We build sheet-steel electrical cabinets and need a push-button plane lock for their doors. It has a flat handle that lies flush, a button that frees it, a key lock, and a quarter-turn cam that holds the door to its frame.

1. Volume: 100,000 locks a year.
2. It goes into our existing door cut-out, 98 x 29 mm, in sheet of 1 to 3 mm. It is fitted and removed with a screwdriver.
3. The front covers no more than 120 x 42 mm. Shut, nothing stands more than 7 mm off the door, and the handle is within 1 mm of flush with its surround.
4. Behind the door's outside face there is 55 mm of room.
5. The frame's lip runs parallel to the cut-out's long side, from 35 to 55 mm off its centreline. With the door seal compressed, the lip's inner face is 29.5 mm behind the door's outside face. The cam draws the door in over the last 1.5 mm. The same lock serves left- and right-hand doors.
6. Our spare cams have an 8 mm square hole and an M5 screw, and must fit.
7. A thumb frees the handle with at most 15 N and 4 mm of travel at the place meant for it. The handle then rises by itself and clears the front by at least 2 mm as it turns.
8. The turn is 90 degrees, within 3 degrees, between firm stops. The handle stays where it is left. Pressed flat, it latches without a touch on the button.
9. When locked, pressing the button does not free the handle. Each lock comes with two flat keys, all keyed alike.
10. It bears a 200 N pull on the locked handle at the keyhole, 200 N on the cam from the door, 5 N m against the turn's stops and 1 N m against the key's stops.
11. With the door shut, the cabinet stays sealed to IP54 at the lock.
12. Mass is at most 500 g with cam and keys.

---

## What the door and frame fix

Depths count from the flange's face, and x from the cut-out's centre.

The cut-out allows a body of 97.2 x 28.6 mm. With 2 mm walls, the pocket inside is 93.2 x 24.6 mm. Handle, button and key must share it. The flange is 3.5 mm thick on a 1 mm gasket, so the frame's lip lies 4.5 + 29.5 = 34 mm deep.

The loads work down as follows, with the handle's pivot at x = 34.3 and the cylinder at x = -16.6:

- Pull on the handle, held by the button's catch: 200 x 50.9 / 65.6 = 155 N.
- The same pull, held by the key's tail with the button pressed: about 165 N.
- Turn's stops: 5000 N mm / 12.8 mm = 390 N.

## Sharing a 24.6 mm pocket

| Layout | Sum | Result |
|---|---|---|
| Button beside the handle | The cylinder's recess takes 17.9 mm, which leaves 6.7 mm for the button and gaps | Too narrow for a thumb |
| Cylinder in the housing, between handle and button | Takes about 22 mm of length; the handle's lever falls from 65 to 43 mm | Half as much hand force again |
| Cylinder in the handle, button beyond its tip | Full lever, but a deep barrel must rise out of the pocket | Chosen |

## Lifting the cylinder clear

The barrel and its tail reach over 23 mm deep. At 30 degrees of lift the tail's end would still be 1.9 mm below the flange's face. At 45 degrees it is 8.3 mm above. The lowest edge outside the shaft's round pocket is then the handle's underside, about 3 mm clear.

A torsion spring on the 5 mm handle pin does the lifting. It is wound 55 degrees when folded and 10 degrees when raised. At about 5.6 N mm per degree that gives 310 and 56 N mm, against an estimated 16 N mm of weight. The handle's heel lands on the shaft's head to end the lift.

Folded, the handle lies between the pocket's walls, so the shaft cannot turn. A 20 degree bevel takes 1 mm off each lower side and steers the handle back in.

## A button that rocks out of the way

The handle's tip has a ledge under the button, with 1.7 mm of overlap. The button rocks on a low pin, which draws the catch outward.

| Pin below the catch | Angle to release | Travel at the grip lines |
|---|---|---|
| 5 mm | 21 degrees | 4.4 mm, too much |
| 9.2 mm | 11 degrees | 2.3 mm, chosen |

The ledge's top follows the catch's arc, so the handle's pull passes almost through the pin and hardly turns the button; its spring keeps it shut. In closing, the ledge's slope pushes the catch aside. The handle can sink 0.5 degrees past flush, 0.57 mm at its tip, so the catch can snap back.

The button sits on a carrier screwed through the pocket's floor from behind, so no pin shows in the housing.

## Locking independently of the button

Five sprung wafers block the plug until the key draws them flush. The plug then turns 180 degrees. Its tail swings 1.5 mm under a nose on the carrier, with 0.4 mm of play, so pressing the button frees nothing. The pull tips the carrier about its outer edge and loads its M3 screw with 165 x 18.25 / 6.5 = 463 N, or 92 MPa.

## Turning and drawing in the door

The shaft carries the 8 mm square and M5 thread. A stop plate on the square has two tabs that meet a lug on the housing 90 degrees apart. For the other hand of door, the plate is fitted a quarter turn round, which reverses the turn, and the cam half a turn round.

The square stands 2 mm past the stop plate. That is as deep as the plate's own seat on it, which bears the 5 N m, and it lets the screw clamp any cam from 2.5 mm thick. If the square stood 3.5 mm past the plate, a 3 mm spare cam would be 0.5 mm loose.

The cam is cranked 8 mm towards the door to reach the lip, and overlaps it by 10 mm. Ramps on both edges fall 2 mm. With 200 N at 40.5 mm, the section beside the square sees 7440 N mm / 28.5 mm3 = 261 MPa. The same sum at 3 mm thickness gives 464 MPa, past S355's yield, so the cam is 4 mm thick.

A wave washer gives about 50 N of end load. Its friction, 50 x 0.15 x 18 mm = 135 N mm, holds the raised handle where it is left.

## Clamping 1 to 3 mm sheet with one screw

A U-shaped bracket presses on the back of the door. Its M4 screw, tightened to 1 N m, pulls about 1.25 kN. With only a small washer, the 2 mm web would see about 700 MPa. A 3 mm oblong washer carries the pull out towards the bracket's walls: 625 N x 6.9 mm / 13.6 mm3 = 317 MPa at the washer's edge. At the screw's hole, where less width is left, it is about 400 MPa, past S355's yield, so before release the web must be made thicker or the torque lower. On a 1 mm door, 0.5 mm remains before the web meets the boss.

## Keeping the wet pocket outside the cabinet

The pocket counts as outdoors. A 0.2 mm bead squeezes the 1 mm gasket by 20%. The shaft's O-ring is squeezed 20% and the carrier screw's 25%. The bracket's thread is blind.

## Pieces and processes at 100,000 a year

| Pieces | Material | Process | What it asks |
|---|---|---|---|
| Housing, handle, button, shaft | Zinc, satin chrome | Die cast; bores and pin holes reamed; shaft's journal turned | Draft, even walls, cored tower and hollow handle, which also save mass |
| Carrier, plug | Zinc, passivated | Die cast, plug with two slides | Wafer slots open to the sides |
| Bracket, cam | S355, zinc plated | Progressive die | One thickness, inside bend radii of at least 0.8 thicknesses |
| Stop plate, bracket washer | S355, zinc plated | Compound die | Flat outline |
| Tail | C45 at 30 HRC, zinc plated | Compound die, then hardened and tempered | Flat outline |
| Cap, shutter | Stainless 304 | Drawn and swaged; progressive die | 0.3 mm sheet |
| Wafers, keys | Brass C260, keys nickel plated | Blanked | Cuts made in the die, as all keys are alike |
| Gasket | Silicone | Steel-rule die | Wide webs |
| Springs | Stainless 301 | Coiled | Preload when fitted |

Pins, screws, O-rings and the other washers are bought.

## Building it face down

1. Fit the shutter, its spring and pin, and the cap to the plug, then the wafer springs and wafers.
2. Put the plug in the handle and screw on the tail. Add the handle spring, shaft, pin and O-ring.
3. Pin the button and its spring to the carrier and add its O-ring.
4. Lay both groups face down in a nest. Lower the housing over shaft and carrier, and screw the carrier from behind.
5. Add the gasket, then the bracket with its washers and screw.
6. Add the wave washer, stop plate, cam, lock washer and screw.

To mount it, the fitter takes off cam and bracket, passes the lock through the door and puts them back.

## Check against the brief

| Need | Verdict |
|---|---|
| 1. 100,000 a year | Met by the processes chosen |
| 2. Cut-out, sheet, screwdriver | Fit met: 0.4 mm free at each end, 0.2 mm at each side; two screws. Clamping open until the bracket's web or torque is changed |
| 3. Front | Met: 107.4 x 36.8 mm; button 6.1 mm off the door; handle flush |
| 4. Depth | Met: 46.4 mm to the cam screw's head |
| 5. Lip, draw, both hands | Met: 2 mm of draw; stop plate and cam are refitted for the other hand |
| 6. Spare cams | Met for cams 2.5 mm thick or more; the square stands 2 mm past the stop plate, so a cam of 2 mm or less would be loose. Before release the buyer's spare cams must be measured |
| 7. Button and lift | Travel met, 2.3 mm; clearance met, 3 mm; force to be tested, estimated 6.5 N at the grip lines; so is the handle's rise, 56 N mm against an estimated 16 N mm and friction |
| 8. Turn and latching | Angle met: the cam screw clamps plate and cam together, so play on the square shifts both ends alike, by at most 2.2 degrees; holding and relatching to be tested |
| 9. Key lock | Met: the locked tail reaches 1.5 mm under the carrier's nose, which the button doesn't move; two keys, one code |
| 10. Loads | To be tested; worked values are 261 MPa in the cam, 92 MPa in the carrier's screw, 390 N on 3.3 mm2 or 120 MPa at the turn's stops, and 137 N on 2.6 mm2 or 53 MPa at the key's stops |
| 11. IP54 | To be tested |
| 12. Mass | Estimated 410 g; to be weighed |

Still open: the bracket may take a slight set at its screw hole at 1 N m, and a fitter can bend it by overtightening. It needs a thicker web or a lower torque.

I accept these weak spots:

- Pressing the button nearer the handle takes about twice the force.
- Neither service screw is captive, and the cam screw also retains the stop plate, wave washer and shaft.
- One key opens every lock, so the key keeps out the casual hand only.

design.py (build123d, millimetres) builds the pieces and their assembly, and ends with product, the parts list, where each made piece names the folder of its shop programs. Its other words: bodies: what moves as one, the first standing still; joins: how the copies of a body hold; joints: a tree, each at 0 in the pose drawn; after: joints that move first; holds_by: the pair that keeps a setting, or hand, or load; stops: copies that meet at the end of a range; followers: pushed along until they touch; springs: their two ends; order: each copy with the way it comes from, and how far; show: about six seconds of the product at work; stands: false if it is held, hung or bolted down; mounted: what a wall, door or bench holds; comes_out: pulls right out; beside: lies by the product; yearly: how many are made in a year; spec: the ratings, loads, sizes and flows of such a product; turn: leaves its place by turning; tools: tool points with their payload. Part 1 of 2:

FILE: design.py
"""Push-button plane lock for a cabinet door. Heights count from the face of the flange."""
from math import atan, cos, degrees, radians, sin, sqrt, tan

from build123d import *


DRAFT, FIT_DRAFT, CORE_DRAFT = 1, 0.6, 1.5
WALL, CORNER, ROOT = 2, 2.5, 0.4
RUNNING, PRESSED = 0.08, -0.03  # reamed pin holes over their pins

FLANGE_L, FLANGE_W, FLANGE_R, BACK = 107.4, 36.8, 3.7, -3.5
BEVEL_W, BEVEL_H = 2.8, 1.9
POCKET_W, POCKET_END, POCKET_R = 24.6, -46.6, 2
BODY_W, BODY_END, BODY_BOTTOM = POCKET_W + 2 * WALL, POCKET_END - WALL, -16
SHAFT_X, PLUG_X = 34.3, -16.6
BUTTON_BOX = -20
LOCK_BOX, LOCK_BOX_X = -28.2, (-32.6, -2.4)
LOCK_FLOOR = -26.4
BULGE_X, BULGE_W = -35.8, 20
TOWER_D, TOWER_END = 28, -35
HUB_D, HUB_END, SEAT, BORE_D, CORED, RIB = 19, -39.1, -18, 15, -24, 1.4
BOSS_X, BOSS_D, BOSS_TOP, BOSS_END = 8.7, 8.6, -2.3, -22
BOSS_DRILLED, BOSS_TAPPED, M5_CORE, M4_CORE, M3_CORE = 13, 11.5, 3.9, 3.1, 2.3
PEG_X, PEG_Y, PEG_D, PEG_H = -42.5, 7, 2.5, 2.4  # two pegs locate the carrier
GASKET_T = 1
BEAD_INSET, BEAD_W, BEAD_H = 1.5, 1, 0.2

# Clamp bracket, set for a door of 2.5; its M4 screw is tightened to 1 N m
DOOR_T = 2.5
BRACKET_T, BRACKET_R, BRACKET_W, BRACKET_SPAN = 2, 1.6, 33, 40.4
BRACKET_X, WEB_L = (-22.8, 42.2), 20.4
BRACKET_TOP, WING_BOTTOM, BRACKET_BOTTOM = BACK - GASKET_T - DOOR_T, -16.6, -26
WING_R, LIP_R, WEB_HOLE = 2.5, 1.8, 4.3
SPREADER_L, SPREADER_W, SPREADER_T = 17, 24.5, 3  # the bracket's washer

# Shaft; the cam sits on the trade's 8 mm square with an M5 screw
PIVOT_Z, PIVOT_D, PIVOT_L = -10.5, 5, 20
HEAD_D, HEAD_TOP, CHEEK_TOP, FORK_W = 23.4, -15.5, -6, 13
JOURNAL_D, JOURNAL_EDGE = BORE_D - RUNNING, 0.2  # the cam screw clamps the stop plate on the journal's whole end
RING_Z, RING_ID, RING_CORD, GROOVE_D, GROOVE_W = -23, 12.5, 1.5, 12.6, 2
SQUARE, SQUARE_R = 8, 0.8
KEYED, SNUG = 0.15, 0.05  # play on a cast square: of cam and tail, and of the stop plate, which lines the handle up
SHAFT_DRILLED, SHAFT_TAPPED, SHAFT_CORE, SHAFT_CORED = 12.1, 10.5, 8, -28.5
STOP_TOP, STOP_T, STOP_D, TAB_W, TAB_R, TAB_CORNER = -40, 2, 23, 6.4, 14.2, 0.5
WAVE_WASHER, WAVES, WAVE_FREE = (15.3, 20, 0.3), 3, 1.6  # bore, outside, strip; free height
WAVE_FITTED, END_FLOAT = HUB_END - STOP_TOP, 0.3  # a step on the lug takes a pull before the waves are flat
CAM_T, CAM_W, CAM_HUB, CAM_REACH = 4, 20, 16, 45
CRANK_Y, CRANK_H, CRANK_ANGLE, CAM_R = 16.5, 8, 45, 4.5
LAND_W, RAMP_L, RAMP_W, RAMP_ANGLE, RELIEF = 10, 9, 4.5, 20, 4.5
CAM_TOP = STOP_TOP - STOP_T
CAM_BOTTOM = CAM_TOP - CAM_T
SHAFT_END = CAM_TOP - STOP_T  # as deep in the cam as in the stop plate; the screw clamps spare cams from 2.5 thick
TURN = 90

# Handle
HANDLE_W, HANDLE_TIP, HANDLE_T, SHOULDER_X = 24, -31, 5, 19
TONGUE_W, HEEL_X, HEEL_R, HEEL_DROP = 12.6, 24.8, 9.8, 8.2
CATCH_Z, LEDGE_L, LEDGE_W, LEAD_IN = -2.3, 2, 14, 20
# The ledge's top falls away along the arc of the catch
LEDGE_TIP = [(HANDLE_TIP - LEDGE_L, CATCH_Z - 0.95), (HANDLE_TIP - 1.1, CATCH_Z - 0.15), (HANDLE_TIP, CATCH_Z)]
LIFT, OVERTRAVEL, HOLLOW_X, HOLLOW_W = 45, 0.5, (-4.5, 19.5), 11
RECESS_D, RECESS_FLOOR = 17.9, -5.4
BARREL_D, BARREL_END, BARREL_BORE = 17.6, -21.2, 12.25
LUG_ANGLES, KEY_TURN = (75, 105), 180

# Button and its carrier
BUTTON_W, BUTTON_R, BUTTON_X, BUTTON_LOW, BUTTON_HIGH = 23.9, 1.2, (-43.2, -31.3), 0.3, 1.6
GRIP_X, GRIP_L = (-41.4, -40), 19
ROCK_X, ROCK_Z, ROCK_D, ROCK_L, ROCK = -30, -11.5, 3, 22, 14
CARRIER_BOTTOM, CARRIER_TOP, CARRIER_W, CARRIER_X = BUTTON_BOX + WALL, -15, 22.6, (-45.5, -26.5)
EAR_Y, EAR_R, EAR_T, LEG_T = 6.9, 3.3, 3.4, 3
NOSE_X, NOSE_W, NOSE_LAND, NOSE_GAP, NOSE_RAMP = -29.9, 14, 5, 0.4, 10
KNEE = [(BUTTON_X[1], CATCH_Z), (BUTTON_X[1] + 0.1, -5.6), (ROCK_X + 3.6, -9)]
SPRING_X, SPIGOT_D, SPIGOT_TOP, SPIGOT_DRILLED, SPIGOT_TAPPED = -39, 6.1, -9.4, 7, 6.3
SEAL_ID, SEAL_CORD, GLAND_D, GLAND_H = 4, 1, 5.95, 0.75  # the gland grips its ring

# Cylinder: five wafers, drawn unlocked
CAP_D, CAP_T, CAP_LIP, SLOT_L, SLOT_W = 17.2, 0.3, 15.2, 8.2, 2.6
DOT_X, DOT_D, DOT_H = -6.6, 1.2, 0.25
PLUG_D, PLUG_HEAD, NECK_D, PLUG_END = 12, -3.8, 14.8, BARREL_END - 0.2
KEY_W, KEY_T, KEY_NECK, KEY_SHOULDER, KEYWAY_END = 5.6, 2, 7, 12, -17.7
BOW, BOW_Y, EYE_D, EYE_Y = (20, 18, 7), 12, 5, 15
CUTS, CODE = {"A": 2.8, "B": 2.1, "C": 1.4}, "BCBAB"
WAFER_D, WAFER_W, WAFER_T, THROW = 11.8, 4.8, 1, 1.5  # a lifted wafer is flush with the plug
WAFER_Z = [-6.7 - 2 * i for i in range(len(CODE))]
SIDES = [(-1) ** (i + 1) for i in range(len(CODE))]  # the springs lie left and right in turn
WAFER_TAB, COIL_Y, COIL_SEAT = (-2.7, -1.2), 3.4, 2.6
TAIL_T, TAIL_W, TAIL_HUB, TAIL_REACH, TAIL_SQUARE = 2, 9, 16, 11.4, 5
DRIVE_END = PLUG_END - TAIL_T + 0.3
SHUTTER_T, SHUTTER_L, FLAP = 0.3, 9, 3.9
KNUCKLE_GAP, KNUCKLE_ROOT, KNUCKLE_PLAY, CURL, CURL_R = 3.8, -0.9, 0.15, 270, 0.55
HINGE_Y, HINGE_Z, HINGE_D, HINGE_L = 2.3, -CAP_T - KNUCKLE_PLAY - SHUTTER_T - CURL_R, 1, 12
FLAP_TILT = degrees(atan(KNUCKLE_PLAY / FLAP))  # only the flap's edge touches the cap
CAVITY_WALL, CAVITY_STEP, CAVITY_FLOOR = 3.3, -3.7, -5.4

# Coil springs: wire, outside diameter, active coils, free length, fitted length
BUTTON_SPRING = (0.7, 8, 6, 17, CATCH_Z - CARRIER_TOP)
WAFER_SPRING = (0.18, 1.7, 8, 6.3, COIL_SEAT - WAFER_TAB[1] + THROW)
# Torsion springs: wire, coil radius, pitch, angle wound, fixed leg, moving leg
WIRE, COIL_R, LEG_LOW, LEG_HIGH = 1.4, 3.8, 3, 22
HANDLE_SPRING = (WIRE, COIL_R, WIRE + 0.05, 4 * 360 + 180 - LEG_LOW - LEG_HIGH,
                 (PIVOT_Z - COIL_R * cos(radians(LEG_LOW)) - HEAD_TOP - WIRE / 2) / sin(radians(LEG_LOW)),
                 (-WALL - WIRE / 2 - PIVOT_Z - COIL_R * cos(radians(LEG_HIGH))) / sin(radians(LEG_HIGH)))
LEG_WALL, LEG_FLAP = 4, 18
SHUTTER_SPRING = (0.2, 0.7, 0.24, 10 * 360 + 90 - LEG_WALL + LEG_FLAP, 2, 1.4)

LOW = (Align.CENTER, Align.CENTER, Align.MIN)
HIGH = (Align.CENTER, Align.CENTER, Align.MAX)


def span(x0, x1, width, r=0, y=0, mode=Mode.ADD):
    """A rectangle from x0 to x1."""
    with Locations(((x0 + x1) / 2, y)):
        RectangleRounded(x1 - x0, width, r, mode=mode) if r else Rectangle(x1 - x0, width, mode=mode)


def sector(first, last, mode):
    """A wedge about the origin between two angles."""
    Polygon((0, 0), *[Vector(30, 0).rotate(Axis.Z, first + (last - first) * i / 3) for i in range(4)], align=None, mode=mode)


def draw(z0, z1, edge=0, angle=DRAFT, mode=Mode.ADD):
    """Extrudes the last sketch from z0 to z1 with draft, and rounds its far edge."""
    way, solids = 1 if z1 > z0 else -1, []
    for solid in extrude(amount=z1 - z0, dir=(0, 0, 1), mode=Mode.PRIVATE).solids():
        solid = solid.draft(solid.faces().sort_by(Axis.Z)[1:-1], Plane.XY, angle * way)
        if edge:
            solid = solid.fillet(edge, solid.faces().sort_by(Axis.Z)[::way][-1].edges())
        solids.append(solid.translate((0, 0, z0)))
    add(solids, mode=mode)
    return solids[0]


def rod(d, z0, z1, x=0, **how):
    """A round boss or core with draft."""
    with BuildSketch() as disc, Locations((x, 0)):
        Circle(d / 2)
    add(disc.sketch)
    draw(z0, z1, **how)


def blend(p, z):
    """Rounds the edges of what stands on, or is sunk into, the flat faces at height z."""
    faces = p.faces().filter_by(Plane.XY).filter_by_position(Axis.Z, z - 0.01, z + 0.01)
    fillet([edge for face in faces for wire in face.inner_wires() for edge in wire.edges()], ROOT)


def cross_hole(x, z, d):
    with Locations((x, 0, z)):
        Cylinder(d / 2, FLANGE_W, rotation=(90, 0, 0), mode=Mode.SUBTRACT)


def tapped_hole(x, z, d, pitch, drilled, tapped):
    """A blind thread that enters from behind at z."""
    core = (d - pitch) / 2
    with BuildSketch(Plane.XZ.shift_origin((x, 0, z))) as section:
        Polygon((0, 0), (d / 2, 0), (d / 2, tapped), (core, tapped), (core, drilled), (0, drilled + 0.6 * core), align=None)
    revolve(section.sketch, axis=Axis((x, 0, 0), (0, 0, 1)), mode=Mode.SUBTRACT)


def trough(x0, width, r):
    """The outline of body and pocket: square at the button, round about the shaft."""
    with BuildSketch() as outline:
        span(x0, SHAFT_X, width)
        fillet(outline.vertices().group_by(Axis.X)[0], r)
        with Locations((SHAFT_X, 0)):
            Circle(width / 2)
    return outline.sketch


def lug_sector(inset, inner, outer):
    """The part of a ring about the shaft that the stop plate's tabs don't sweep."""
    with BuildSketch() as outline:
        with Locations((SHAFT_X, (TAB_W / 2 + inset) * sqrt(2))):
            sector(45, 135, Mode.ADD)
        with Locations((SHAFT_X, 0)):
            Circle(outer, mode=Mode.INTERSECT)
            Circle(inner, mode=Mode.SUBTRACT)
    return outline.sketch


def pegs(d):
    with BuildSketch() as outline, Locations((PEG_X, -PEG_Y), (PEG_X, PEG_Y)):
        Circle(d / 2)
    return outline.sketch


def housing_casting():
    with BuildPart() as p:
        with BuildSketch(Plane.XY.offset(BACK)):
            RectangleRounded(FLANGE_L, FLANGE_W, FLANGE_R)
        extrude(amount=-BACK)
        face = p.faces().sort_by(Axis.Z)[-1]
        chamfer(face.edges(), BEVEL_W, BEVEL_H, reference=face)

        # Body, boxes behind button and cylinder, and shaft tower
        add(trough(BODY_END, BODY_W, CORNER))
        draw(BACK, BODY_BOTTOM)
        for x0, x1, width, bottom in ((BODY_END, PLUG_X, BODY_W, BUTTON_BOX), (*LOCK_BOX_X, BODY_W, LOCK_BOX), (BULGE_X, PLUG_X, BULGE_W, LOCK_BOX)):
            with BuildSketch():
                span(x0, x1, width, CORNER)
            draw(BACK, bottom, edge=1)
        rod(BOSS_D, BODY_BOTTOM, BOSS_END, BOSS_X, edge=0.5)
        blend(p, BODY_BOTTOM)
        blend(p, BACK)
        rod(TOWER_D, BODY_BOTTOM, TOWER_END, SHAFT_X, angle=0.7)
        with BuildSketch():
            for inset, mode in ((BEAD_INSET, Mode.ADD), (BEAD_INSET + BEAD_W, Mode.SUBTRACT)):
                RectangleRounded(FLANGE_L - 2 * inset, FLANGE_W - 2 * inset, FLANGE_R - inset, mode=mode)
        draw(BACK, BACK - BEAD_H, angle=30)

        # Pocket
        add(trough(POCKET_END, POCKET_W, POCKET_R))
        draw(0, BODY_BOTTOM + WALL, mode=Mode.SUBTRACT)
        for x0, x1, width, floor in ((POCKET_END, PLUG_X, POCKET_W, CARRIER_BOTTOM),
                                     (LOCK_BOX_X[0] + WALL, PLUG_X + TAIL_REACH + 1.2, POCKET_W, LOCK_FLOOR),
                                     (BULGE_X + WALL, PLUG_X, BULGE_W - 2 * WALL, LOCK_FLOOR)):
            with BuildSketch():
                span(x0, x1, width, POCKET_R)
            draw(0, floor, edge=0.5, mode=Mode.SUBTRACT)
        rod(POCKET_W, 0, SEAT, SHAFT_X, edge=0.3, mode=Mode.SUBTRACT)
        blend(p, 0)

        # The tower is cored out round a ribbed hub; two ribs run on to carry the stop lug
        rod(HUB_D - 0.1, TOWER_END, HUB_END, SHAFT_X)
        for end, inner in ((HUB_END, BORE_D), (STOP_TOP + END_FLOAT, WAVE_WASHER[1] + 0.8), (CAM_TOP + 0.3, STOP_D + 0.6)):
            add(lug_sector(-0.05, inner / 2, TOWER_D / 2 - 0.25))
            draw(TOWER_END, end, angle=FIT_DRAFT)
        with BuildSketch() as cores:
            with Locations((SHAFT_X, 0)):
                Circle(TOWER_D / 2 - WALL + 0.2)
                Circle(HUB_D / 2, mode=Mode.SUBTRACT)
                Rectangle(RIB, TOWER_D, align=(Align.CENTER, Align.MAX), mode=Mode.SUBTRACT)
            add(lug_sector(-0.1, BORE_D / 2, TOWER_D / 2), mode=Mode.SUBTRACT)
            fillet(cores.vertices(), 1)
        draw(TOWER_END, CORED, edge=0.5, angle=CORE_DRAFT, mode=Mode.SUBTRACT)
        with BuildSketch() as cores:
            add(lug_sector(WALL, HUB_D / 2, STOP_D / 2 + 0.25))
            fillet(cores.vertices(), 1)
        draw(STOP_TOP + END_FLOAT, CORED - 6, edge=0.5, angle=CORE_DRAFT, mode=Mode.SUBTRACT)
        rod(BORE_D - 0.6, SEAT, HUB_END, SHAFT_X, mode=Mode.SUBTRACT)
        with Locations((SHAFT_X, 0, SEAT)):
            Cone(BORE_D / 2 - 0.4, BORE_D / 2 + 0.5, 2, align=HIGH, mode=Mode.SUBTRACT)

        # The bracket screw's boss, which also ends the handle's overtravel, and the carrier's screw hole and pegs
        rod(BOSS_D, BODY_BOTTOM + WALL, BOSS_TOP, BOSS_X, edge=1)
        blend(p, BODY_BOTTOM + WALL)
        rod(M4_CORE, BOSS_END, BOSS_END + 3 * M4_CORE, BOSS_X, angle=CORE_DRAFT, mode=Mode.SUBTRACT)
        rod(3.2, BUTTON_BOX, CARRIER_BOTTOM, SPRING_X, mode=Mode.SUBTRACT)
        add(pegs(PEG_D))
        draw(CARRIER_BOTTOM, CARRIER_BOTTOM + PEG_H, edge=0.6, angle=3)
    return p.part


def make_housing():
    with BuildPart() as p:
        add(housing_casting())
        with Locations((SHAFT_X, 0, SEAT)):
            Cylinder(BORE_D / 2, SEAT - HUB_END, align=HIGH, mode=Mode.SUBTRACT)
        tapped_hole(BOSS_X, BOSS_END, 4, 0.7, BOSS_DRILLED, BOSS_TAPPED)
    return p.part


def make_gasket():
    with BuildPart() as p:
        with BuildSketch():
            RectangleRounded(FLANGE_L, FLANGE_W, FLANGE_R - 1)
            add(trough(BODY_END + 0.1, BODY_W - 0.2, CORNER), mode=Mode.SUBTRACT)
        extrude(amount=GASKET_T)
    return p.part


def bracket_side(bottom):
    """The bracket seen from its side: a narrow web under two long wings."""
    with BuildSketch() as side:
        span(*BRACKET_X, -WING_BOTTOM, y=WING_BOTTOM / 2)
        span(BOSS_X - WEB_L / 2, BOSS_X + WEB_L / 2, -bottom, y=bottom / 2)
        fillet(side.vertices().group_by(Axis.Y)[1], WING_R)
    return side.sketch


def make_bracket():
    y, top, bottom = (BRACKET_W - BRACKET_T) / 2, BRACKET_TOP - BRACKET_T / 2, BRACKET_BOTTOM + BRACKET_T / 2
    with BuildPart() as p:
        with BuildSketch(Plane.YZ):
            with BuildLine():
                FilletPolyline((-BRACKET_SPAN / 2, top), (-y, top), (-y, bottom), (y, bottom), (y, top), (BRACKET_SPAN / 2, top), radius=BRACKET_R + BRACKET_T / 2)
            trace(line_width=BRACKET_T)
        extrude(amount=FLANGE_L / 2, both=True)
        with BuildSketch(Plane.XZ):
            add(bracket_side(BRACKET_BOTTOM - 1))
        extrude(amount=BRACKET_SPAN, both=True, mode=Mode.INTERSECT)
        fillet(p.edges().filter_by(Axis.Z).group_by(lambda e: abs(e.center().Y))[-1], LIP_R)
        with Locations((BOSS_X, 0, BRACKET_BOTTOM)):
            Hole(WEB_HOLE / 2)
    return p.part


def make_bracket_washer():
    """It spans the web and takes the screw's pull out to the bracket's walls"""
    with BuildPart() as p:
        with BuildSketch():
            RectangleRounded(SPREADER_L, SPREADER_W, SPREADER_T / 2)
            Circle(WEB_HOLE / 2, mode=Mode.SUBTRACT)
        extrude(amount=SPREADER_T)
    return p.part


def shaft_casting():
    with BuildPart() as p:
        rod(HEAD_D, HEAD_TOP, CHEEK_TOP, angle=8, edge=0.4)
        with BuildSketch():
            Rectangle(HEAD_D + 2, FORK_W)
        draw(CHEEK_TOP, HEAD_TOP, mode=Mode.SUBTRACT)
        # Head, journal with turning stock, square and cores
        rod(HEAD_D, HEAD_TOP, SEAT - 0.3)
        rod(JOURNAL_D + 1.3, SEAT, STOP_TOP)
        blend(p, SEAT - 0.3)
        with BuildSketch():
            RectangleRounded(SQUARE, SQUARE, SQUARE_R)
        draw(STOP_TOP, SHAFT_END, angle=FIT_DRAFT)
        rod(SHAFT_CORE, HEAD_TOP, SHAFT_CORED, edge=1, angle=CORE_DRAFT, mode=Mode.SUBTRACT)
        rod(M5_CORE, SHAFT_END, SHAFT_END + SHAFT_TAPPED, angle=CORE_DRAFT, mode=Mode.SUBTRACT)
    return p.part


def make_shaft():
    r, groove, top, bottom = JOURNAL_D / 2, GROOVE_D / 2, RING_Z + GROOVE_W / 2, RING_Z - GROOVE_W / 2
    with BuildPart() as p:
        add(shaft_casting())
        with BuildSketch(Plane.XZ):
            Polygon((HEAD_D, SEAT), (r, SEAT), (r, top), (groove, top), (groove, bottom), (r, bottom),
                    (r, STOP_TOP + JOURNAL_EDGE), (r - JOURNAL_EDGE, STOP_TOP), (HEAD_D, STOP_TOP), align=None)
        revolve(axis=Axis.Z, mode=Mode.SUBTRACT)
        tapped_hole(0, SHAFT_END, 5, 0.8, SHAFT_DRILLED, SHAFT_TAPPED)
        cross_hole(0, PIVOT_Z, PIVOT_D + PRESSED)
    return p.part


def make_stop_plate():
    with BuildPart() as p:
        with BuildSketch() as plate:
            Rectangle(3 * TAB_R, TAB_W, rotation=45)  # the two tabs meet the lug in turn
            Circle(TAB_R, mode=Mode.INTERSECT)
            Circle(STOP_D / 2)
            fillet([v for v in plate.vertices() if abs(v.Y) > 1], TAB_CORNER)
            RectangleRounded(SQUARE + SNUG, SQUARE + SNUG, SQUARE_R, mode=Mode.SUBTRACT)
        extrude(amount=STOP_T)
    return p.part


def cam_plan(root):
    """Hub and arm, up to the relief at the root of the ramps."""
    with BuildSketch() as plan:
        with BuildLine():
            hub = CenterArc((0, 0), CAM_HUB / 2, 190, 160)
            Polyline(hub @ 1, (CAM_W / 2, CAM_W / 4), (CAM_W / 2, root - RELIEF), (LAND_W / 2 - 0.5, root - RELIEF), (LAND_W / 2 - 0.5, root),
                     (0.5 - LAND_W / 2, root), (0.5 - LAND_W / 2, root - RELIEF), (-CAM_W / 2, root - RELIEF), (-CAM_W / 2, CAM_W / 4), hub @ 0)
        make_face()
        fillet(plan.vertices().group_by(Axis.Y)[-2], 1.5)
        RectangleRounded(SQUARE + KEYED, SQUARE + KEYED, SQUARE_R, mode=Mode.SUBTRACT)
    return plan.sketch

def make_cam():
    """A cranked tongue with a lead-in ramp on each edge, for left and right hand"""
    mid, r, run = CAM_T / 2, CAM_R + CAM_T / 2, CRANK_H / tan(radians(CRANK_ANGLE))
    with BuildPart() as p:
        with BuildSketch(Plane.YZ):
            with BuildLine():
                FilletPolyline((-CAM_HUB, mid), (CRANK_Y, mid), (CRANK_Y + run, mid + CRANK_H), (CAM_REACH, mid + CRANK_H), radius=r)
            trace(line_width=CAM_T)
        extrude(amount=CAM_W, both=True)
        add(cam_plan(CAM_REACH - RAMP_L))
        extrude(amount=CRANK_H + CAM_T, dir=(0, 0, 1), mode=Mode.INTERSECT)
        with BuildSketch(Plane.XZ.offset(-CAM_REACH)):
            with BuildLine():
                land = Line((0, mid + CRANK_H), (LAND_W / 2, mid + CRANK_H))
                bend = JernArc(land @ 1, (1, 0), r, -RAMP_ANGLE)
                PolarLine(bend @ 1, RAMP_W, -RAMP_ANGLE)
            trace(line_width=CAM_T)
            mirror(about=Plane.YZ)
        extrude(amount=RAMP_L, dir=(0, -1, 0))
        fillet([e for e in p.edges() if abs(e.length - CAM_T) < 0.01 and abs(e.center().X) > CAM_W / 2 + 0.5], 2)
    return p.part


def heel_cone():
    """The slope behind the handle's tongue."""
    with BuildPart() as p, Locations((HEEL_X, 0, -HEEL_DROP)):
        Cone(HEEL_R + HEEL_DROP, HEEL_R, HEEL_DROP, align=LOW)
        Cylinder(HEEL_R + HEEL_DROP, HEEL_DROP, align=HIGH)
    return p.part


def handle_tongue():
    """It hangs in the shaft's fork; the flat under its heel lands on the shaft at full lift"""
    gap = PIVOT_Z - HEAD_TOP
    flat = [Vector(SHAFT_X, PIVOT_Z) + Vector(s, -gap).rotate(Axis.Z, LIFT) for s in (2, 12)]
    with BuildPart() as p:
        with BuildSketch():
            span(SHOULDER_X + 1, SHAFT_X + 10, TONGUE_W)
        draw(0, HEAD_TOP, angle=FIT_DRAFT)
        with BuildSketch(Plane.XZ):
            Polygon((SHOULDER_X, 0), (SHOULDER_X, -HANDLE_T + 1), (SHAFT_X - 3, PIVOT_Z - 3.5), *flat, (flat[1].X, 0), align=None)
            with Locations((SHAFT_X, PIVOT_Z)):
                Circle(gap - 0.3)
        extrude(amount=TONGUE_W, both=True, mode=Mode.INTERSECT)
        add(heel_cone(), mode=Mode.INTERSECT)
    return p.part


def handle_casting():
    with BuildPart() as p:
        with BuildSketch() as plan:
            span(HANDLE_TIP, SHOULDER_X, HANDLE_W)
            fillet(plan.vertices().group_by(Axis.X)[0], 1.6)
            with Locations((SHOULDER_X, 0)):
                Circle(HANDLE_W / 2)
        draw(CATCH_Z, 0, edge=0.5)
        add(plan.sketch)
        draw(CATCH_Z, -HANDLE_T, angle=LEAD_IN)  # the bevel steers the handle into its pocket
        add(handle_tongue())

        # Ledge under the button, with a lead-in for closing and one for the returning catch; hollow underside; room for the spring
        with BuildSketch(Plane.XZ):
            Polygon((HANDLE_TIP + 2, CATCH_Z), *LEDGE_TIP[::-1], (HANDLE_TIP + 0.1, -HANDLE_T), (HANDLE_TIP + 2, -HANDLE_T), align=None)
        extrude(amount=LEDGE_W / 2, both=True)
        with BuildSketch():
            span(*HOLLOW_X, HOLLOW_W, 2)
        draw(-HANDLE_T, -WALL, edge=0.6, angle=2, mode=Mode.SUBTRACT)
        with BuildSketch():
            span(SHOULDER_X - 3, SHAFT_X + 5.2, TONGUE_W - 2 * WALL)
        room = draw(HEAD_TOP, -WALL, mode=Mode.PRIVATE)
        add(room.chamfer(6, None, [room.edges().group_by(Axis.Z)[-1].sort_by(Axis.X)[-1]]), mode=Mode.SUBTRACT)

        # Barrel with two wafer grooves and the lug that stops the tail
        rod(RECESS_D + 3, -HANDLE_T, RECESS_FLOOR - WALL, PLUG_X, edge=0.5)
        rod(BARREL_D, RECESS_FLOOR - WALL, BARREL_END, PLUG_X)
        with BuildSketch(), Locations((PLUG_X, 0)):
            Circle(BARREL_D / 2 - 0.4)
            Circle(BARREL_BORE / 2 + 0.45, mode=Mode.SUBTRACT)
            sector(*LUG_ANGLES, Mode.INTERSECT)
        draw(BARREL_END, BARREL_END - TAIL_T)
        rod(RECESS_D, 0, RECESS_FLOOR, PLUG_X, mode=Mode.SUBTRACT)
        for z in (0, -HANDLE_T, RECESS_FLOOR - WALL):
            blend(p, z)
        rod(BARREL_BORE, RECESS_FLOOR, BARREL_END, PLUG_X, angle=FIT_DRAFT, mode=Mode.SUBTRACT)
        with BuildSketch(), Locations((PLUG_X, 0)):
            Rectangle(BARREL_D, WAFER_W + 0.7)
            Circle(WAFER_D / 2 + THROW + 0.11, mode=Mode.INTERSECT)
        draw(RECESS_FLOOR, WAFER_Z[-1] - 1.5, angle=FIT_DRAFT, mode=Mode.SUBTRACT)
    return p.part


def make_handle():
    with BuildPart() as p:
        add(handle_casting())
        cross_hole(SHAFT_X, PIVOT_Z, PIVOT_D + RUNNING)
    return p.part


def button_casting():
    x0, x1 = BUTTON_X
    slope = (BUTTON_HIGH - BUTTON_LOW) / (x1 - x0)
    face = Plane((x1, 0, BUTTON_LOW), x_dir=(1, 0, -slope), z_dir=(slope, 0, 1))
    heel = Vector(ROCK_X, ROCK_Z) + Vector(-7, CARRIER_TOP - ROCK_Z).rotate(Axis.Z, -ROCK)
    with BuildPart() as p:
        # Two legs, whose toes stand on the carrier at rest and whose heels end the stroke
        with BuildSketch():
            span(x0, ROCK_X + 5, BUTTON_W)
        draw(CATCH_Z, CARRIER_TOP)
        with BuildSketch():
            span(x0 - 1, ROCK_X + 6, BUTTON_W - 2 * LEG_T - 0.2)
        draw(CARRIER_TOP, CATCH_Z, mode=Mode.SUBTRACT)
        with BuildSketch(Plane.XZ):
            Polygon((x0 + BUTTON_R, CATCH_Z), heel, (ROCK_X + 2.4, CARRIER_TOP), (ROCK_X + 3.3, CARRIER_TOP), *KNEE[::-1], align=None)
        extrude(amount=BUTTON_W, both=True, mode=Mode.INTERSECT)

        with BuildSketch():
            span(x0, x1, BUTTON_W, BUTTON_R)
        draw(CATCH_Z, BUTTON_HIGH + 1)
        split(bisect_by=face, keep=Keep.BOTTOM)
        fillet(p.faces().sort_by(Axis.Z)[-1].edges(), 0.8)
        with BuildSketch(face), Locations(*[(x - x1, 0) for x in GRIP_X]):
            SlotOverall(GRIP_L, 0.7, rotation=90)
        extrude(amount=-0.3, mode=Mode.SUBTRACT)
        rod(SPIGOT_D - 0.3, CATCH_Z, CATCH_Z - 1.5, SPRING_X, angle=15)
    return p.part


def make_button():
    with BuildPart() as p:
        add(button_casting())
        cross_hole(ROCK_X, ROCK_Z, ROCK_D + RUNNING)
    return p.part


def carrier_casting():
    """It bears the button's pin and spring, and the locked tail lies under its nose"""
    with BuildPart() as p:
        with BuildSketch():
            span(*CARRIER_X, CARRIER_W, 1.2)
        draw(CARRIER_BOTTOM, CARRIER_TOP)
        add(pegs(PEG_D + 0.3))
        draw(CARRIER_TOP, CARRIER_BOTTOM, angle=CORE_DRAFT, mode=Mode.SUBTRACT)
        with BuildSketch():
            span(NOSE_X, CARRIER_X[1], NOSE_W, 1)
        draw(CARRIER_BOTTOM, PLUG_END + NOSE_GAP)
        for way in (-1, 1):  # the ramps lead the tail under the nose
            split(bisect_by=Plane((0, way * NOSE_LAND / 2, PLUG_END + NOSE_GAP), z_dir=Vector(0, 0, 1).rotate(Axis.X, way * NOSE_RAMP)))
        with BuildSketch():
            for y in (-EAR_Y, EAR_Y):
                span(ROCK_X - EAR_R, ROCK_X + EAR_R, EAR_T, 1.2, y)
        draw(CARRIER_TOP, ROCK_Z + EAR_R, edge=1)
        rod(SPIGOT_D, CARRIER_TOP, SPIGOT_TOP, SPRING_X, angle=6, edge=0.5)
        rod(GLAND_D, CARRIER_BOTTOM, CARRIER_BOTTOM + GLAND_H, SPRING_X, mode=Mode.SUBTRACT)
        rod(M3_CORE, CARRIER_BOTTOM, CARRIER_BOTTOM + SPIGOT_TAPPED, SPRING_X, angle=CORE_DRAFT, mode=Mode.SUBTRACT)
    return p.part


def make_carrier():
    with BuildPart() as p:
        add(carrier_casting())
        tapped_hole(SPRING_X, CARRIER_BOTTOM, 3, 0.5, SPIGOT_DRILLED, SPIGOT_TAPPED)
        cross_hole(ROCK_X, ROCK_Z, ROCK_D + PRESSED)
    return p.part


def keyway():
    """The wafer springs press the key's back against the -x wall, so the play lies on the other side."""
    with BuildPart() as p:
        with BuildSketch():
            span(-KEY_W / 2 - 0.12, KEY_W / 2 + 0.35, KEY_T + 0.45)
        draw(CAVITY_FLOOR, KEYWAY_END, angle=FIT_DRAFT)
        with BuildSketch():
            span(-KEY_W / 2 - 0.42, KEY_W / 2 + 0.65, KEY_T + 1.05)
        draw(CAVITY_FLOOR, CAVITY_FLOOR - 0.5, angle=35)  # funnel
    return p.part


def wafer_slots(side):
    """The slots that open to -x or +x; those to -x have the spring pockets, left and right in turn."""
    with BuildPart() as p:
        with BuildSketch(), Locations(*[(-z, 0) for z in WAFER_Z]):
            Rectangle(WAFER_T + 0.24, WAFER_W + 0.4)
        draw(side * PLUG_D / 2, 0, angle=FIT_DRAFT)
        if side < 0:
            with BuildSketch():
                for z, side_y in zip(WAFER_Z, SIDES):
                    with Locations((-z, side_y * COIL_Y)):
                        Circle(WAFER_SPRING[1] / 2 + 0.18)
                        Rectangle(WAFER_T + 0.24, WAFER_SPRING[1] + 0.2)
            draw(-PLUG_D / 2, COIL_SEAT, angle=FIT_DRAFT)
    return p.part.rotate(Axis.Y, 90)


def dot(z, grow, mode):
    """The dimple in the cap, which keys it to a seat in the plug's head."""
    with Locations((DOT_X, 0, z)):
        Cone(DOT_D / 6 + grow, DOT_D / 2 + grow, DOT_H, align=HIGH, mode=mode)


def plug_casting():
    with BuildPart() as p:
        with Locations((0, 0, PLUG_HEAD)):
            Cylinder(CAP_D / 2 - CAP_T, -CAP_T - PLUG_HEAD, align=LOW)
        fillet(p.edges().sort_by(Axis.Z)[-1], 2 * CAP_T)
        dot(-CAP_T, 0.13, Mode.SUBTRACT)
        rod(NECK_D, PLUG_HEAD, RECESS_FLOOR)
        rod(PLUG_D, RECESS_FLOOR, PLUG_END, angle=FIT_DRAFT)
        with BuildSketch():
            RectangleRounded(TAIL_SQUARE, TAIL_SQUARE, 1)
        draw(PLUG_END, DRIVE_END)

        # Room for the shutter, whose step stops it upright; bed of its pin; keyway
        stop, y0 = HINGE_Y - CURL_R, HINGE_Y - FLAP - 0.35
        for y1, floor in ((stop + 0.08, CAVITY_FLOOR), (CAVITY_WALL, CAVITY_STEP)):
            with BuildSketch():
                span(-SHUTTER_L / 2 - 0.2, SHUTTER_L / 2 + 0.2, y1 - y0, y=(y0 + y1) / 2)
            draw(-CAP_T, floor, mode=Mode.SUBTRACT)
        with BuildSketch(), Locations((0, HINGE_Y)):
            Rectangle(HINGE_L + 0.4, HINGE_D + 0.1)
        draw(-CAP_T, HINGE_Z - HINGE_D / 2, mode=Mode.SUBTRACT)
        rod(M3_CORE, DRIVE_END, KEYWAY_END, angle=CORE_DRAFT, mode=Mode.SUBTRACT)
        for core in (keyway(), wafer_slots(-1), wafer_slots(1)):
            add(core, mode=Mode.SUBTRACT)
    return p.part


def make_plug():
    with BuildPart() as p:
        add(plug_casting())
        with Locations((0, 0, KEYWAY_END + 0.5)):
            Cylinder(3 / 2, 10, align=HIGH, mode=Mode.SUBTRACT)  # M3
    return p.part


def cap_shell(swaged):
    """The cup as drawn, or with its rim swaged under the plug's head"""
    r, lip = CAP_D / 2, (CAP_D - CAP_LIP) / 2
    with BuildPart() as p:
        with BuildSketch(Plane.XZ) as section:
            span(0, r, -PLUG_HEAD + (CAP_T if swaged else lip), y=(PLUG_HEAD - (CAP_T if swaged else lip)) / 2)
            span(0, r - CAP_T, -CAP_T - PLUG_HEAD, y=(PLUG_HEAD - CAP_T) / 2, mode=Mode.SUBTRACT)
            span(0, r - (lip if swaged else CAP_T), 4, y=PLUG_HEAD, mode=Mode.SUBTRACT)
            for level, radius in ((-CAP_T, 2 * CAP_T), (0, 3 * CAP_T)):
                fillet(section.vertices().filter_by_position(Axis.Y, level - 0.01, level + 0.01).sort_by(Axis.X)[-1], radius)
        revolve(axis=Axis.Z)
        dot(-CAP_T, 0.1, Mode.ADD)
        dot(0, 0, Mode.SUBTRACT)
    return p.part


def make_cap(swaged=True):
    with BuildPart() as p:
        add(cap_shell(swaged))
        with BuildSketch():
            RectangleRounded(SLOT_L, SLOT_W, 0.2)
        extrude(amount=-CAP_T, mode=Mode.SUBTRACT)
    return p.part


def make_shutter():
    """A flap on two curled knuckles"""
    r = CURL_R + SHUTTER_T / 2
    with BuildPart() as p:
        with BuildSketch(Plane.YZ):
            with BuildLine():
                flap = Line((-FLAP, r), (0, r))
                JernArc(flap @ 1, (1, 0), r, -CURL)
            trace(line_width=SHUTTER_T)
        extrude(amount=SHUTTER_L / 2, both=True)
        with Locations((0, KNUCKLE_ROOT + 1, 0)):
            Box(KNUCKLE_GAP, 2, 3, mode=Mode.SUBTRACT)
    return p.part


def make_wafer(kind):
    """The key's cut bears on the +x edge of the window"""
    with BuildPart() as p:
        with BuildSketch() as wafer:
            Rectangle(WAFER_D + 1, WAFER_W)
            Circle(WAFER_D / 2, mode=Mode.INTERSECT)
            span(*WAFER_TAB, COIL_Y + 0.7, y=(COIL_Y + 0.7) / 2)
            fillet(wafer.vertices().filter_by(lambda v: abs(v.Y) > 1), 0.2)
            span(CUTS[kind] - KEY_W - 0.15, CUTS[kind], KEY_T + 0.7, 0.15, mode=Mode.SUBTRACT)
        extrude(amount=WAFER_T / 2, both=True)
    return p.part


def make_tail():
    """Unlocked, it points at the pivot, well clear of the pocket's sides; the ends of its notch meet the barrel's lug"""
    with BuildPart() as p:
        with BuildSketch() as tail:
            Circle(TAIL_HUB / 2)
            sector(LUG_ANGLES[0], LUG_ANGLES[1] + KEY_TURN, Mode.SUBTRACT)
            Circle(BARREL_BORE / 2 + 0.15)
            span(0, TAIL_HUB, TAIL_W)
            Circle(TAIL_REACH, mode=Mode.INTERSECT)
            fillet(tail.vertices().filter_by(lambda v: v.X > TAIL_HUB / 2 and abs(v.Y) > 1), 1)
            RectangleRounded(TAIL_SQUARE + KEYED, TAIL_SQUARE + KEYED, 1, mode=Mode.SUBTRACT)
        extrude(amount=TAIL_T)
    return p.part


def make_key():
    """Its tapered neck finds the slot and its shoulder stops on the cap; y is the depth in the plug"""
    half, tip = KEY_W / 2, KEYWAY_END + 0.2
    neck = [(KEY_SHOULDER / 2, BOW_Y), (KEY_SHOULDER / 2, 0), (KEY_NECK / 2, 0), (half, CAVITY_FLOOR)]
    cuts = [(CUTS[kind], z + side * 0.6) for kind, z in zip(CODE, WAFER_Z) for side in (1, -1)]
    with BuildPart() as p:
        with BuildSketch() as key:
            Polygon(*neck, *cuts, (-0.3, tip), (-1.5, tip), (-half, tip + 1.5), *[(-x, y) for x, y in neck[::-1]], align=None)
            with Locations((0, BOW_Y)):
                RectangleRounded(*BOW)
            with Locations((0, EYE_Y)):
                Circle(EYE_D / 2, mode=Mode.SUBTRACT)
        extrude(amount=KEY_T)
    return p.part


def make_coil_spring(wire, outer, coils, free, fitted):
    return make_washer(outer - 2 * wire, outer, fitted)


def torsion_path(wire, r, pitch, angle, first, second):
    with BuildLine() as path:
        coil = Helix(pitch, pitch * angle / 360, r, center=(0, 0, -pitch * angle / 720))
        Line(coil @ 0 - Vector(0, first), coil @ 0)
        Line(coil @ 1, coil @ 1 + Vector(0, second).rotate(Axis.Z, angle))
    return Wire(path.edges())


def make_torsion_spring(*sizes):
    path = torsion_path(*sizes)
    with BuildPart() as p:
        with BuildSketch(Plane(path @ 0, z_dir=path % 0)):
            Circle(sizes[0] / 2)
        sweep(path=path)
    return p.part


def make_washer(bore, outside, t):
    with BuildPart() as p:
        Cylinder(outside / 2, t, align=LOW)
        Hole(bore / 2)
    return p.part


def make_wave_washer(bore, outside, t):
    rise = (WAVE_FITTED - t) / 2
    rims = [Spline([Vector(d / 2, 0, rise * (1 + sin(radians(WAVES * a)))).rotate(Axis.Z, a) for a in range(0, 360, 15)], periodic=True) for d in (bore, outside)]
    with BuildPart() as p:
        add(Solid.extrude(Face.make_surface_from_curves(*rims), (0, 0, t)))
    return p.part


def make_screw(d, length, head, height):
    with BuildPart() as p:
        Cylinder(head / 2, height, align=LOW)
        fillet(p.edges().sort_by(Axis.Z)[-1], height / 2)
        Cylinder(d / 2, length, align=HIGH)
    return p.part


def make_pin(d, length):
    with BuildPart() as p:
        Cylinder(d / 2, length, align=LOW)
        chamfer(p.edges().filter_by(GeomType.CIRCLE), d / 10)
    return p.part


def make_o_ring(bore, cord):
    with BuildPart() as p:
        Torus((bore + cord) / 2, cord / 2)
    return p.part


# Washers: bore, outside, thickness
# The contact washers are conical and serrated and the spring washer is split; all are drawn pressed flat and smooth
LOCK_WASHER, SPRING_WASHER, TAIL_WASHER, CARRIER_WASHER = (5.1, 16, 1.2), (4.1, 7.6, 0.9), (3.1, 8, 0.6), (3.1, 6, 0.5)
FACE = -CAM_BOTTOM + LOCK_WASHER[2] + 3.7


def at(x, y, z):
    return [x, y, FACE + z]


def place(x=0, y=0, z=0, turn=(0, 0, 0)):
    return Location(at(x, y, z), turn)


FROM_BEHIND, ACROSS, ALONG = (180, 0, 0), (90, 0, 0), (0, 90, 0)
HANDLE_SPRING_AT = place(SHAFT_X, 0, PIVOT_Z, (90, 0, LEG_LOW - 90))
SHUTTER_SPRING_AT = place(PLUG_X, HINGE_Y, HINGE_Z, (0, 90, 90 + LEG_WALL))
WAFER_AT = [place(PLUG_X - THROW, 0, z, (0 if side > 0 else 180, 0, 0)) for z, side in zip(WAFER_Z, SIDES)]

if __name__ == "__main__":
    assembly = Compound(children=[
        place() * make_housing(),  # Housing-1
        place(z=BACK - GASKET_T) * make_gasket(),  # Gasket-1
        place() * make_bracket(),  # Bracket-1
        place(BOSS_X, 0, BRACKET_BOTTOM, FROM_BEHIND) * make_bracket_washer(),  # Bracket washer-1
        place(BOSS_X, 0, BRACKET_BOTTOM - SPREADER_T, FROM_BEHIND) * make_washer(*SPRING_WASHER),  # Spring washer-1
        place(BOSS_X, 0, BRACKET_BOTTOM - SPREADER_T - SPRING_WASHER[2], FROM_BEHIND) * make_screw(4, 16, 8, 3.1),  # Bracket screw-1
        place() * make_carrier(),  # Carrier-1
        place(SPRING_X, 0, CARRIER_BOTTOM + GLAND_H / 2) * make_o_ring(SEAL_ID, SEAL_CORD),  # Carrier O-ring-1
        place(SPRING_X, 0, BUTTON_BOX, FROM_BEHIND) * make_washer(*CARRIER_WASHER),  # Carrier washer-1
        place(SPRING_X, 0, BUTTON_BOX - CARRIER_WASHER[2], FROM_BEHIND) * make_screw(3, 8, 5.6, 2.4),  # Carrier screw-1
        place() * make_button(),  # Button-1
        place(ROCK_X, ROCK_L / 2, ROCK_Z, ACROSS) * make_pin(ROCK_D, ROCK_L),  # Button pin-1
        place(SPRING_X, 0, CARRIER_TOP) * make_coil_spring(*BUTTON_SPRING),  # Button spring-1
        place(SHAFT_X) * make_shaft(),  # Shaft-1
        place(SHAFT_X, 0, RING_Z) * make_o_ring(RING_ID, RING_CORD),  # O-ring-1
        place(SHAFT_X, 0, STOP_TOP) * make_wave_washer(*WAVE_WASHER),  # Wave washer-1
        place(SHAFT_X, 0, CAM_TOP) * make_stop_plate(),  # Stop plate-1
        place(SHAFT_X, 0, CAM_BOTTOM) * make_cam(),  # Cam-1
        place(SHAFT_X, 0, CAM_BOTTOM, FROM_BEHIND) * make_washer(*LOCK_WASHER),  # Lock washer-1
        place(SHAFT_X, 0, CAM_BOTTOM - LOCK_WASHER[2], FROM_BEHIND) * make_screw(5, 12, 9.5, 3.7),  # Cam screw-1
        place() * make_handle(),  # Handle-1
        place(SHAFT_X, PIVOT_L / 2, PIVOT_Z, ACROSS) * make_pin(PIVOT_D, PIVOT_L),  # Handle pin-1

        HANDLE_SPRING_AT * make_torsion_spring(*HANDLE_SPRING),  # Handle spring-1
        place(PLUG_X) * make_plug(),  # Plug-1
        place(PLUG_X) * make_cap(),  # Cap-1
        place(PLUG_X, HINGE_Y, HINGE_Z, (-FLAP_TILT, 0, 0)) * make_shutter(),  # Shutter-1
        place(PLUG_X - HINGE_L / 2, HINGE_Y, HINGE_Z, ALONG) * make_pin(HINGE_D, HINGE_L),  # Shutter pin-1
        SHUTTER_SPRING_AT * make_torsion_spring(*SHUTTER_SPRING),  # Shutter spring-1
        *[spot * make_wafer("A") for spot, kind in zip(WAFER_AT, CODE) if kind == "A"],  # Wafer A
        *[spot * make_wafer("B") for spot, kind in zip(WAFER_AT, CODE) if kind == "B"],  # Wafer B
        *[spot * make_wafer("C") for spot, kind in zip(WAFER_AT, CODE) if kind == "C"],  # Wafer C
        *[place(PLUG_X + WAFER_TAB[1] - THROW, side * COIL_Y, z, ALONG) * make_coil_spring(*WAFER_SPRING) for z, side in zip(WAFER_Z, SIDES)],  # Wafer spring
        place(PLUG_X, 0, PLUG_END - TAIL_T) * make_tail(),  # Tail-1
        place(PLUG_X, 0, PLUG_END - TAIL_T, FROM_BEHIND) * make_washer(*TAIL_WASHER),  # Tail washer-1
        place(PLUG_X, 0, PLUG_END - TAIL_T - TAIL_WASHER[2], FROM_BEHIND) * make_screw(3, 6, 5.7, 1.65),  # Tail screw-1
        *[Location((x, 57, 0), (0, 0, 90)) * make_key() for x in (20, 62)],  # Key
    ])

X, Y, Z = [1, 0, 0], [0, 1, 0], [0, 0, 1]
DOWN = [0, 0, -1]
WAFERS = {f"wafer {i + 1}": f"Wafer {kind}-{CODE[:i + 1].count(kind)}" for i, kind in enumerate(CODE)}
STAINLESS = {"material": "stainless steel 304", "finish": "stainless steel"}  # for what lies in the wet pocket
KEY_IN = dict.fromkeys(WAFERS, THROW)
GRIP = [-8.5, BOSS_END - BRACKET_BOTTOM - BRACKET_T]  # from the screw off its thread until the web meets the boss; on a door of 3, 7.6 of thread holds


def made(folder, material, finish, **more):
    return {"folder": folder, "material": material, "finish": finish, **more}


def contact_washer(sizes, grams, **more):
    return {"bought": "serrated contact washer NF E 25-511 {} x {} x {}".format(*sizes), "material": "spring steel", "finish": "zinc steel", "grams": grams, **more}


def torsion(copy, spot, sizes, fixed, moving):
    path = spot * torsion_path(*sizes)
    return {"copy": copy, "from": [fixed, list(path @ 0)], "to": [moving, list(path @ 1)]}


def put(copy, way, travel=30, **more):
    return {"put": [copy], "from": way, "travel": travel, **more}


product = {
    "name": "Push-button plane cabinet lock",
    "yearly": 100000,
    "pieces": {
        "Housing": made("housing", "zinc", "satin chrome"),
        "Handle": made("handle", "zinc", "satin chrome"),
        "Button": made("button", "zinc", "satin chrome"),
        "Shaft": made("shaft", "zinc", "satin chrome"),
        "Carrier": made("carrier", "zinc", "zinc"),
        "Plug": made("plug", "zinc", "zinc"),
        "Gasket": made("gasket", "silicone", "clear"),
        "Bracket": made("bracket", "structural steel S355", "zinc steel"),
        "Bracket washer": made("bracket_washer", "structural steel S355", "zinc steel"),
        "Stop plate": made("stop_plate", "structural steel S355", "zinc steel"),
        "Cam": made("cam", "structural steel S355", "zinc steel"),
        "Tail": made("tail", "steel C45", "zinc steel"),
        "Cap": made("cap", "stainless steel 304", "stainless steel", set=True),
        "Shutter": made("shutter", "stainless steel 304", "stainless steel"),
        **{f"Wafer {kind}": made(f"wafer_{kind.lower()}", "brass C260", "brass") for kind in CUTS},
        "Key": made("key", "brass C260", "nickel"),  # one code for all locks, cut by the die, and no wards
        "Handle spring": made("handle_spring", "stainless spring steel 301", "stainless steel"),
        "Shutter spring": made("shutter_spring", "stainless spring steel 301", "stainless steel"),
        "Button spring": made("button_spring", "stainless spring steel 301", "stainless steel"),
        "Wafer spring": made("wafer_spring", "stainless spring steel 301", "stainless steel"),
        "Handle pin": {"bought": f"ISO2338 {PIVOT_D}x{PIVOT_L}", **STAINLESS},
        "Button pin": {"bought": f"ISO2338 {ROCK_D}x{ROCK_L}", **STAINLESS},
        "Shutter pin": {"bought": f"ISO2338 {HINGE_D}x{HINGE_L}", **STAINLESS},
        "O-ring": {"bought": f"ORING {RING_ID}x{RING_CORD}"},
        "Carrier O-ring": {"bought": f"ORING {SEAL_ID}x{SEAL_CORD}"},
        "Wave washer": {"bought": "wave spring washer {} x {} x {}, {} waves, free height {}, 50 N at {:.1f}".format(*WAVE_WASHER, WAVES, WAVE_FREE, WAVE_FITTED),
                        "material": "spring steel", "finish": "blackened steel", "grams": 0.3},
        "Bracket screw": {"bought": "ISO7045 M4x16"},
        "Spring washer": {"bought": "spring lock washer DIN 127 B M4", "material": "spring steel", "finish": "zinc steel", "grams": 0.2},
        "Cam screw": {"bought": "ISO7045 M5x12"},
        "Lock washer": contact_washer(LOCK_WASHER, 1.7),
        "Carrier screw": {"bought": "ISO7045 M3x8"},
        "Carrier washer": contact_washer(CARRIER_WASHER, 0.1),
        "Tail screw": {"bought": "ISO7380 M3x6", **STAINLESS},
        "Tail washer": contact_washer(TAIL_WASHER, 0.2, **STAINLESS),
    },
    "bodies": {
        "housing": ["Housing-1"],
        "bracket": ["Bracket-1", "Bracket washer-1"],
        "bracket screw": ["Bracket screw-1", "Spring washer-1"],
        "button": ["Button-1"],
        "shaft": ["Shaft-1", "O-ring-1", "Wave washer-1", "Stop plate-1", "Cam-1", "Lock washer-1", "Cam screw-1", "Handle pin-1", "Handle spring-1"],
        "handle": ["Handle-1"],
        "plug": ["Plug-1", "Cap-1", "Shutter pin-1", "Shutter spring-1", "Tail-1", "Tail washer-1", "Tail screw-1", *[f"Wafer spring-{i + 1}" for i in range(len(CODE))]],
        "shutter": ["Shutter-1"],
        **{name: [copy] for name, copy in WAFERS.items()},
    },
    "joins": [["Handle pin-1", "Shaft-1", "press"], ["Button pin-1", "Carrier-1", "press"], ["Cap-1", "Plug-1", "crimp"], ["Gasket-1", "Housing-1", "press"]],
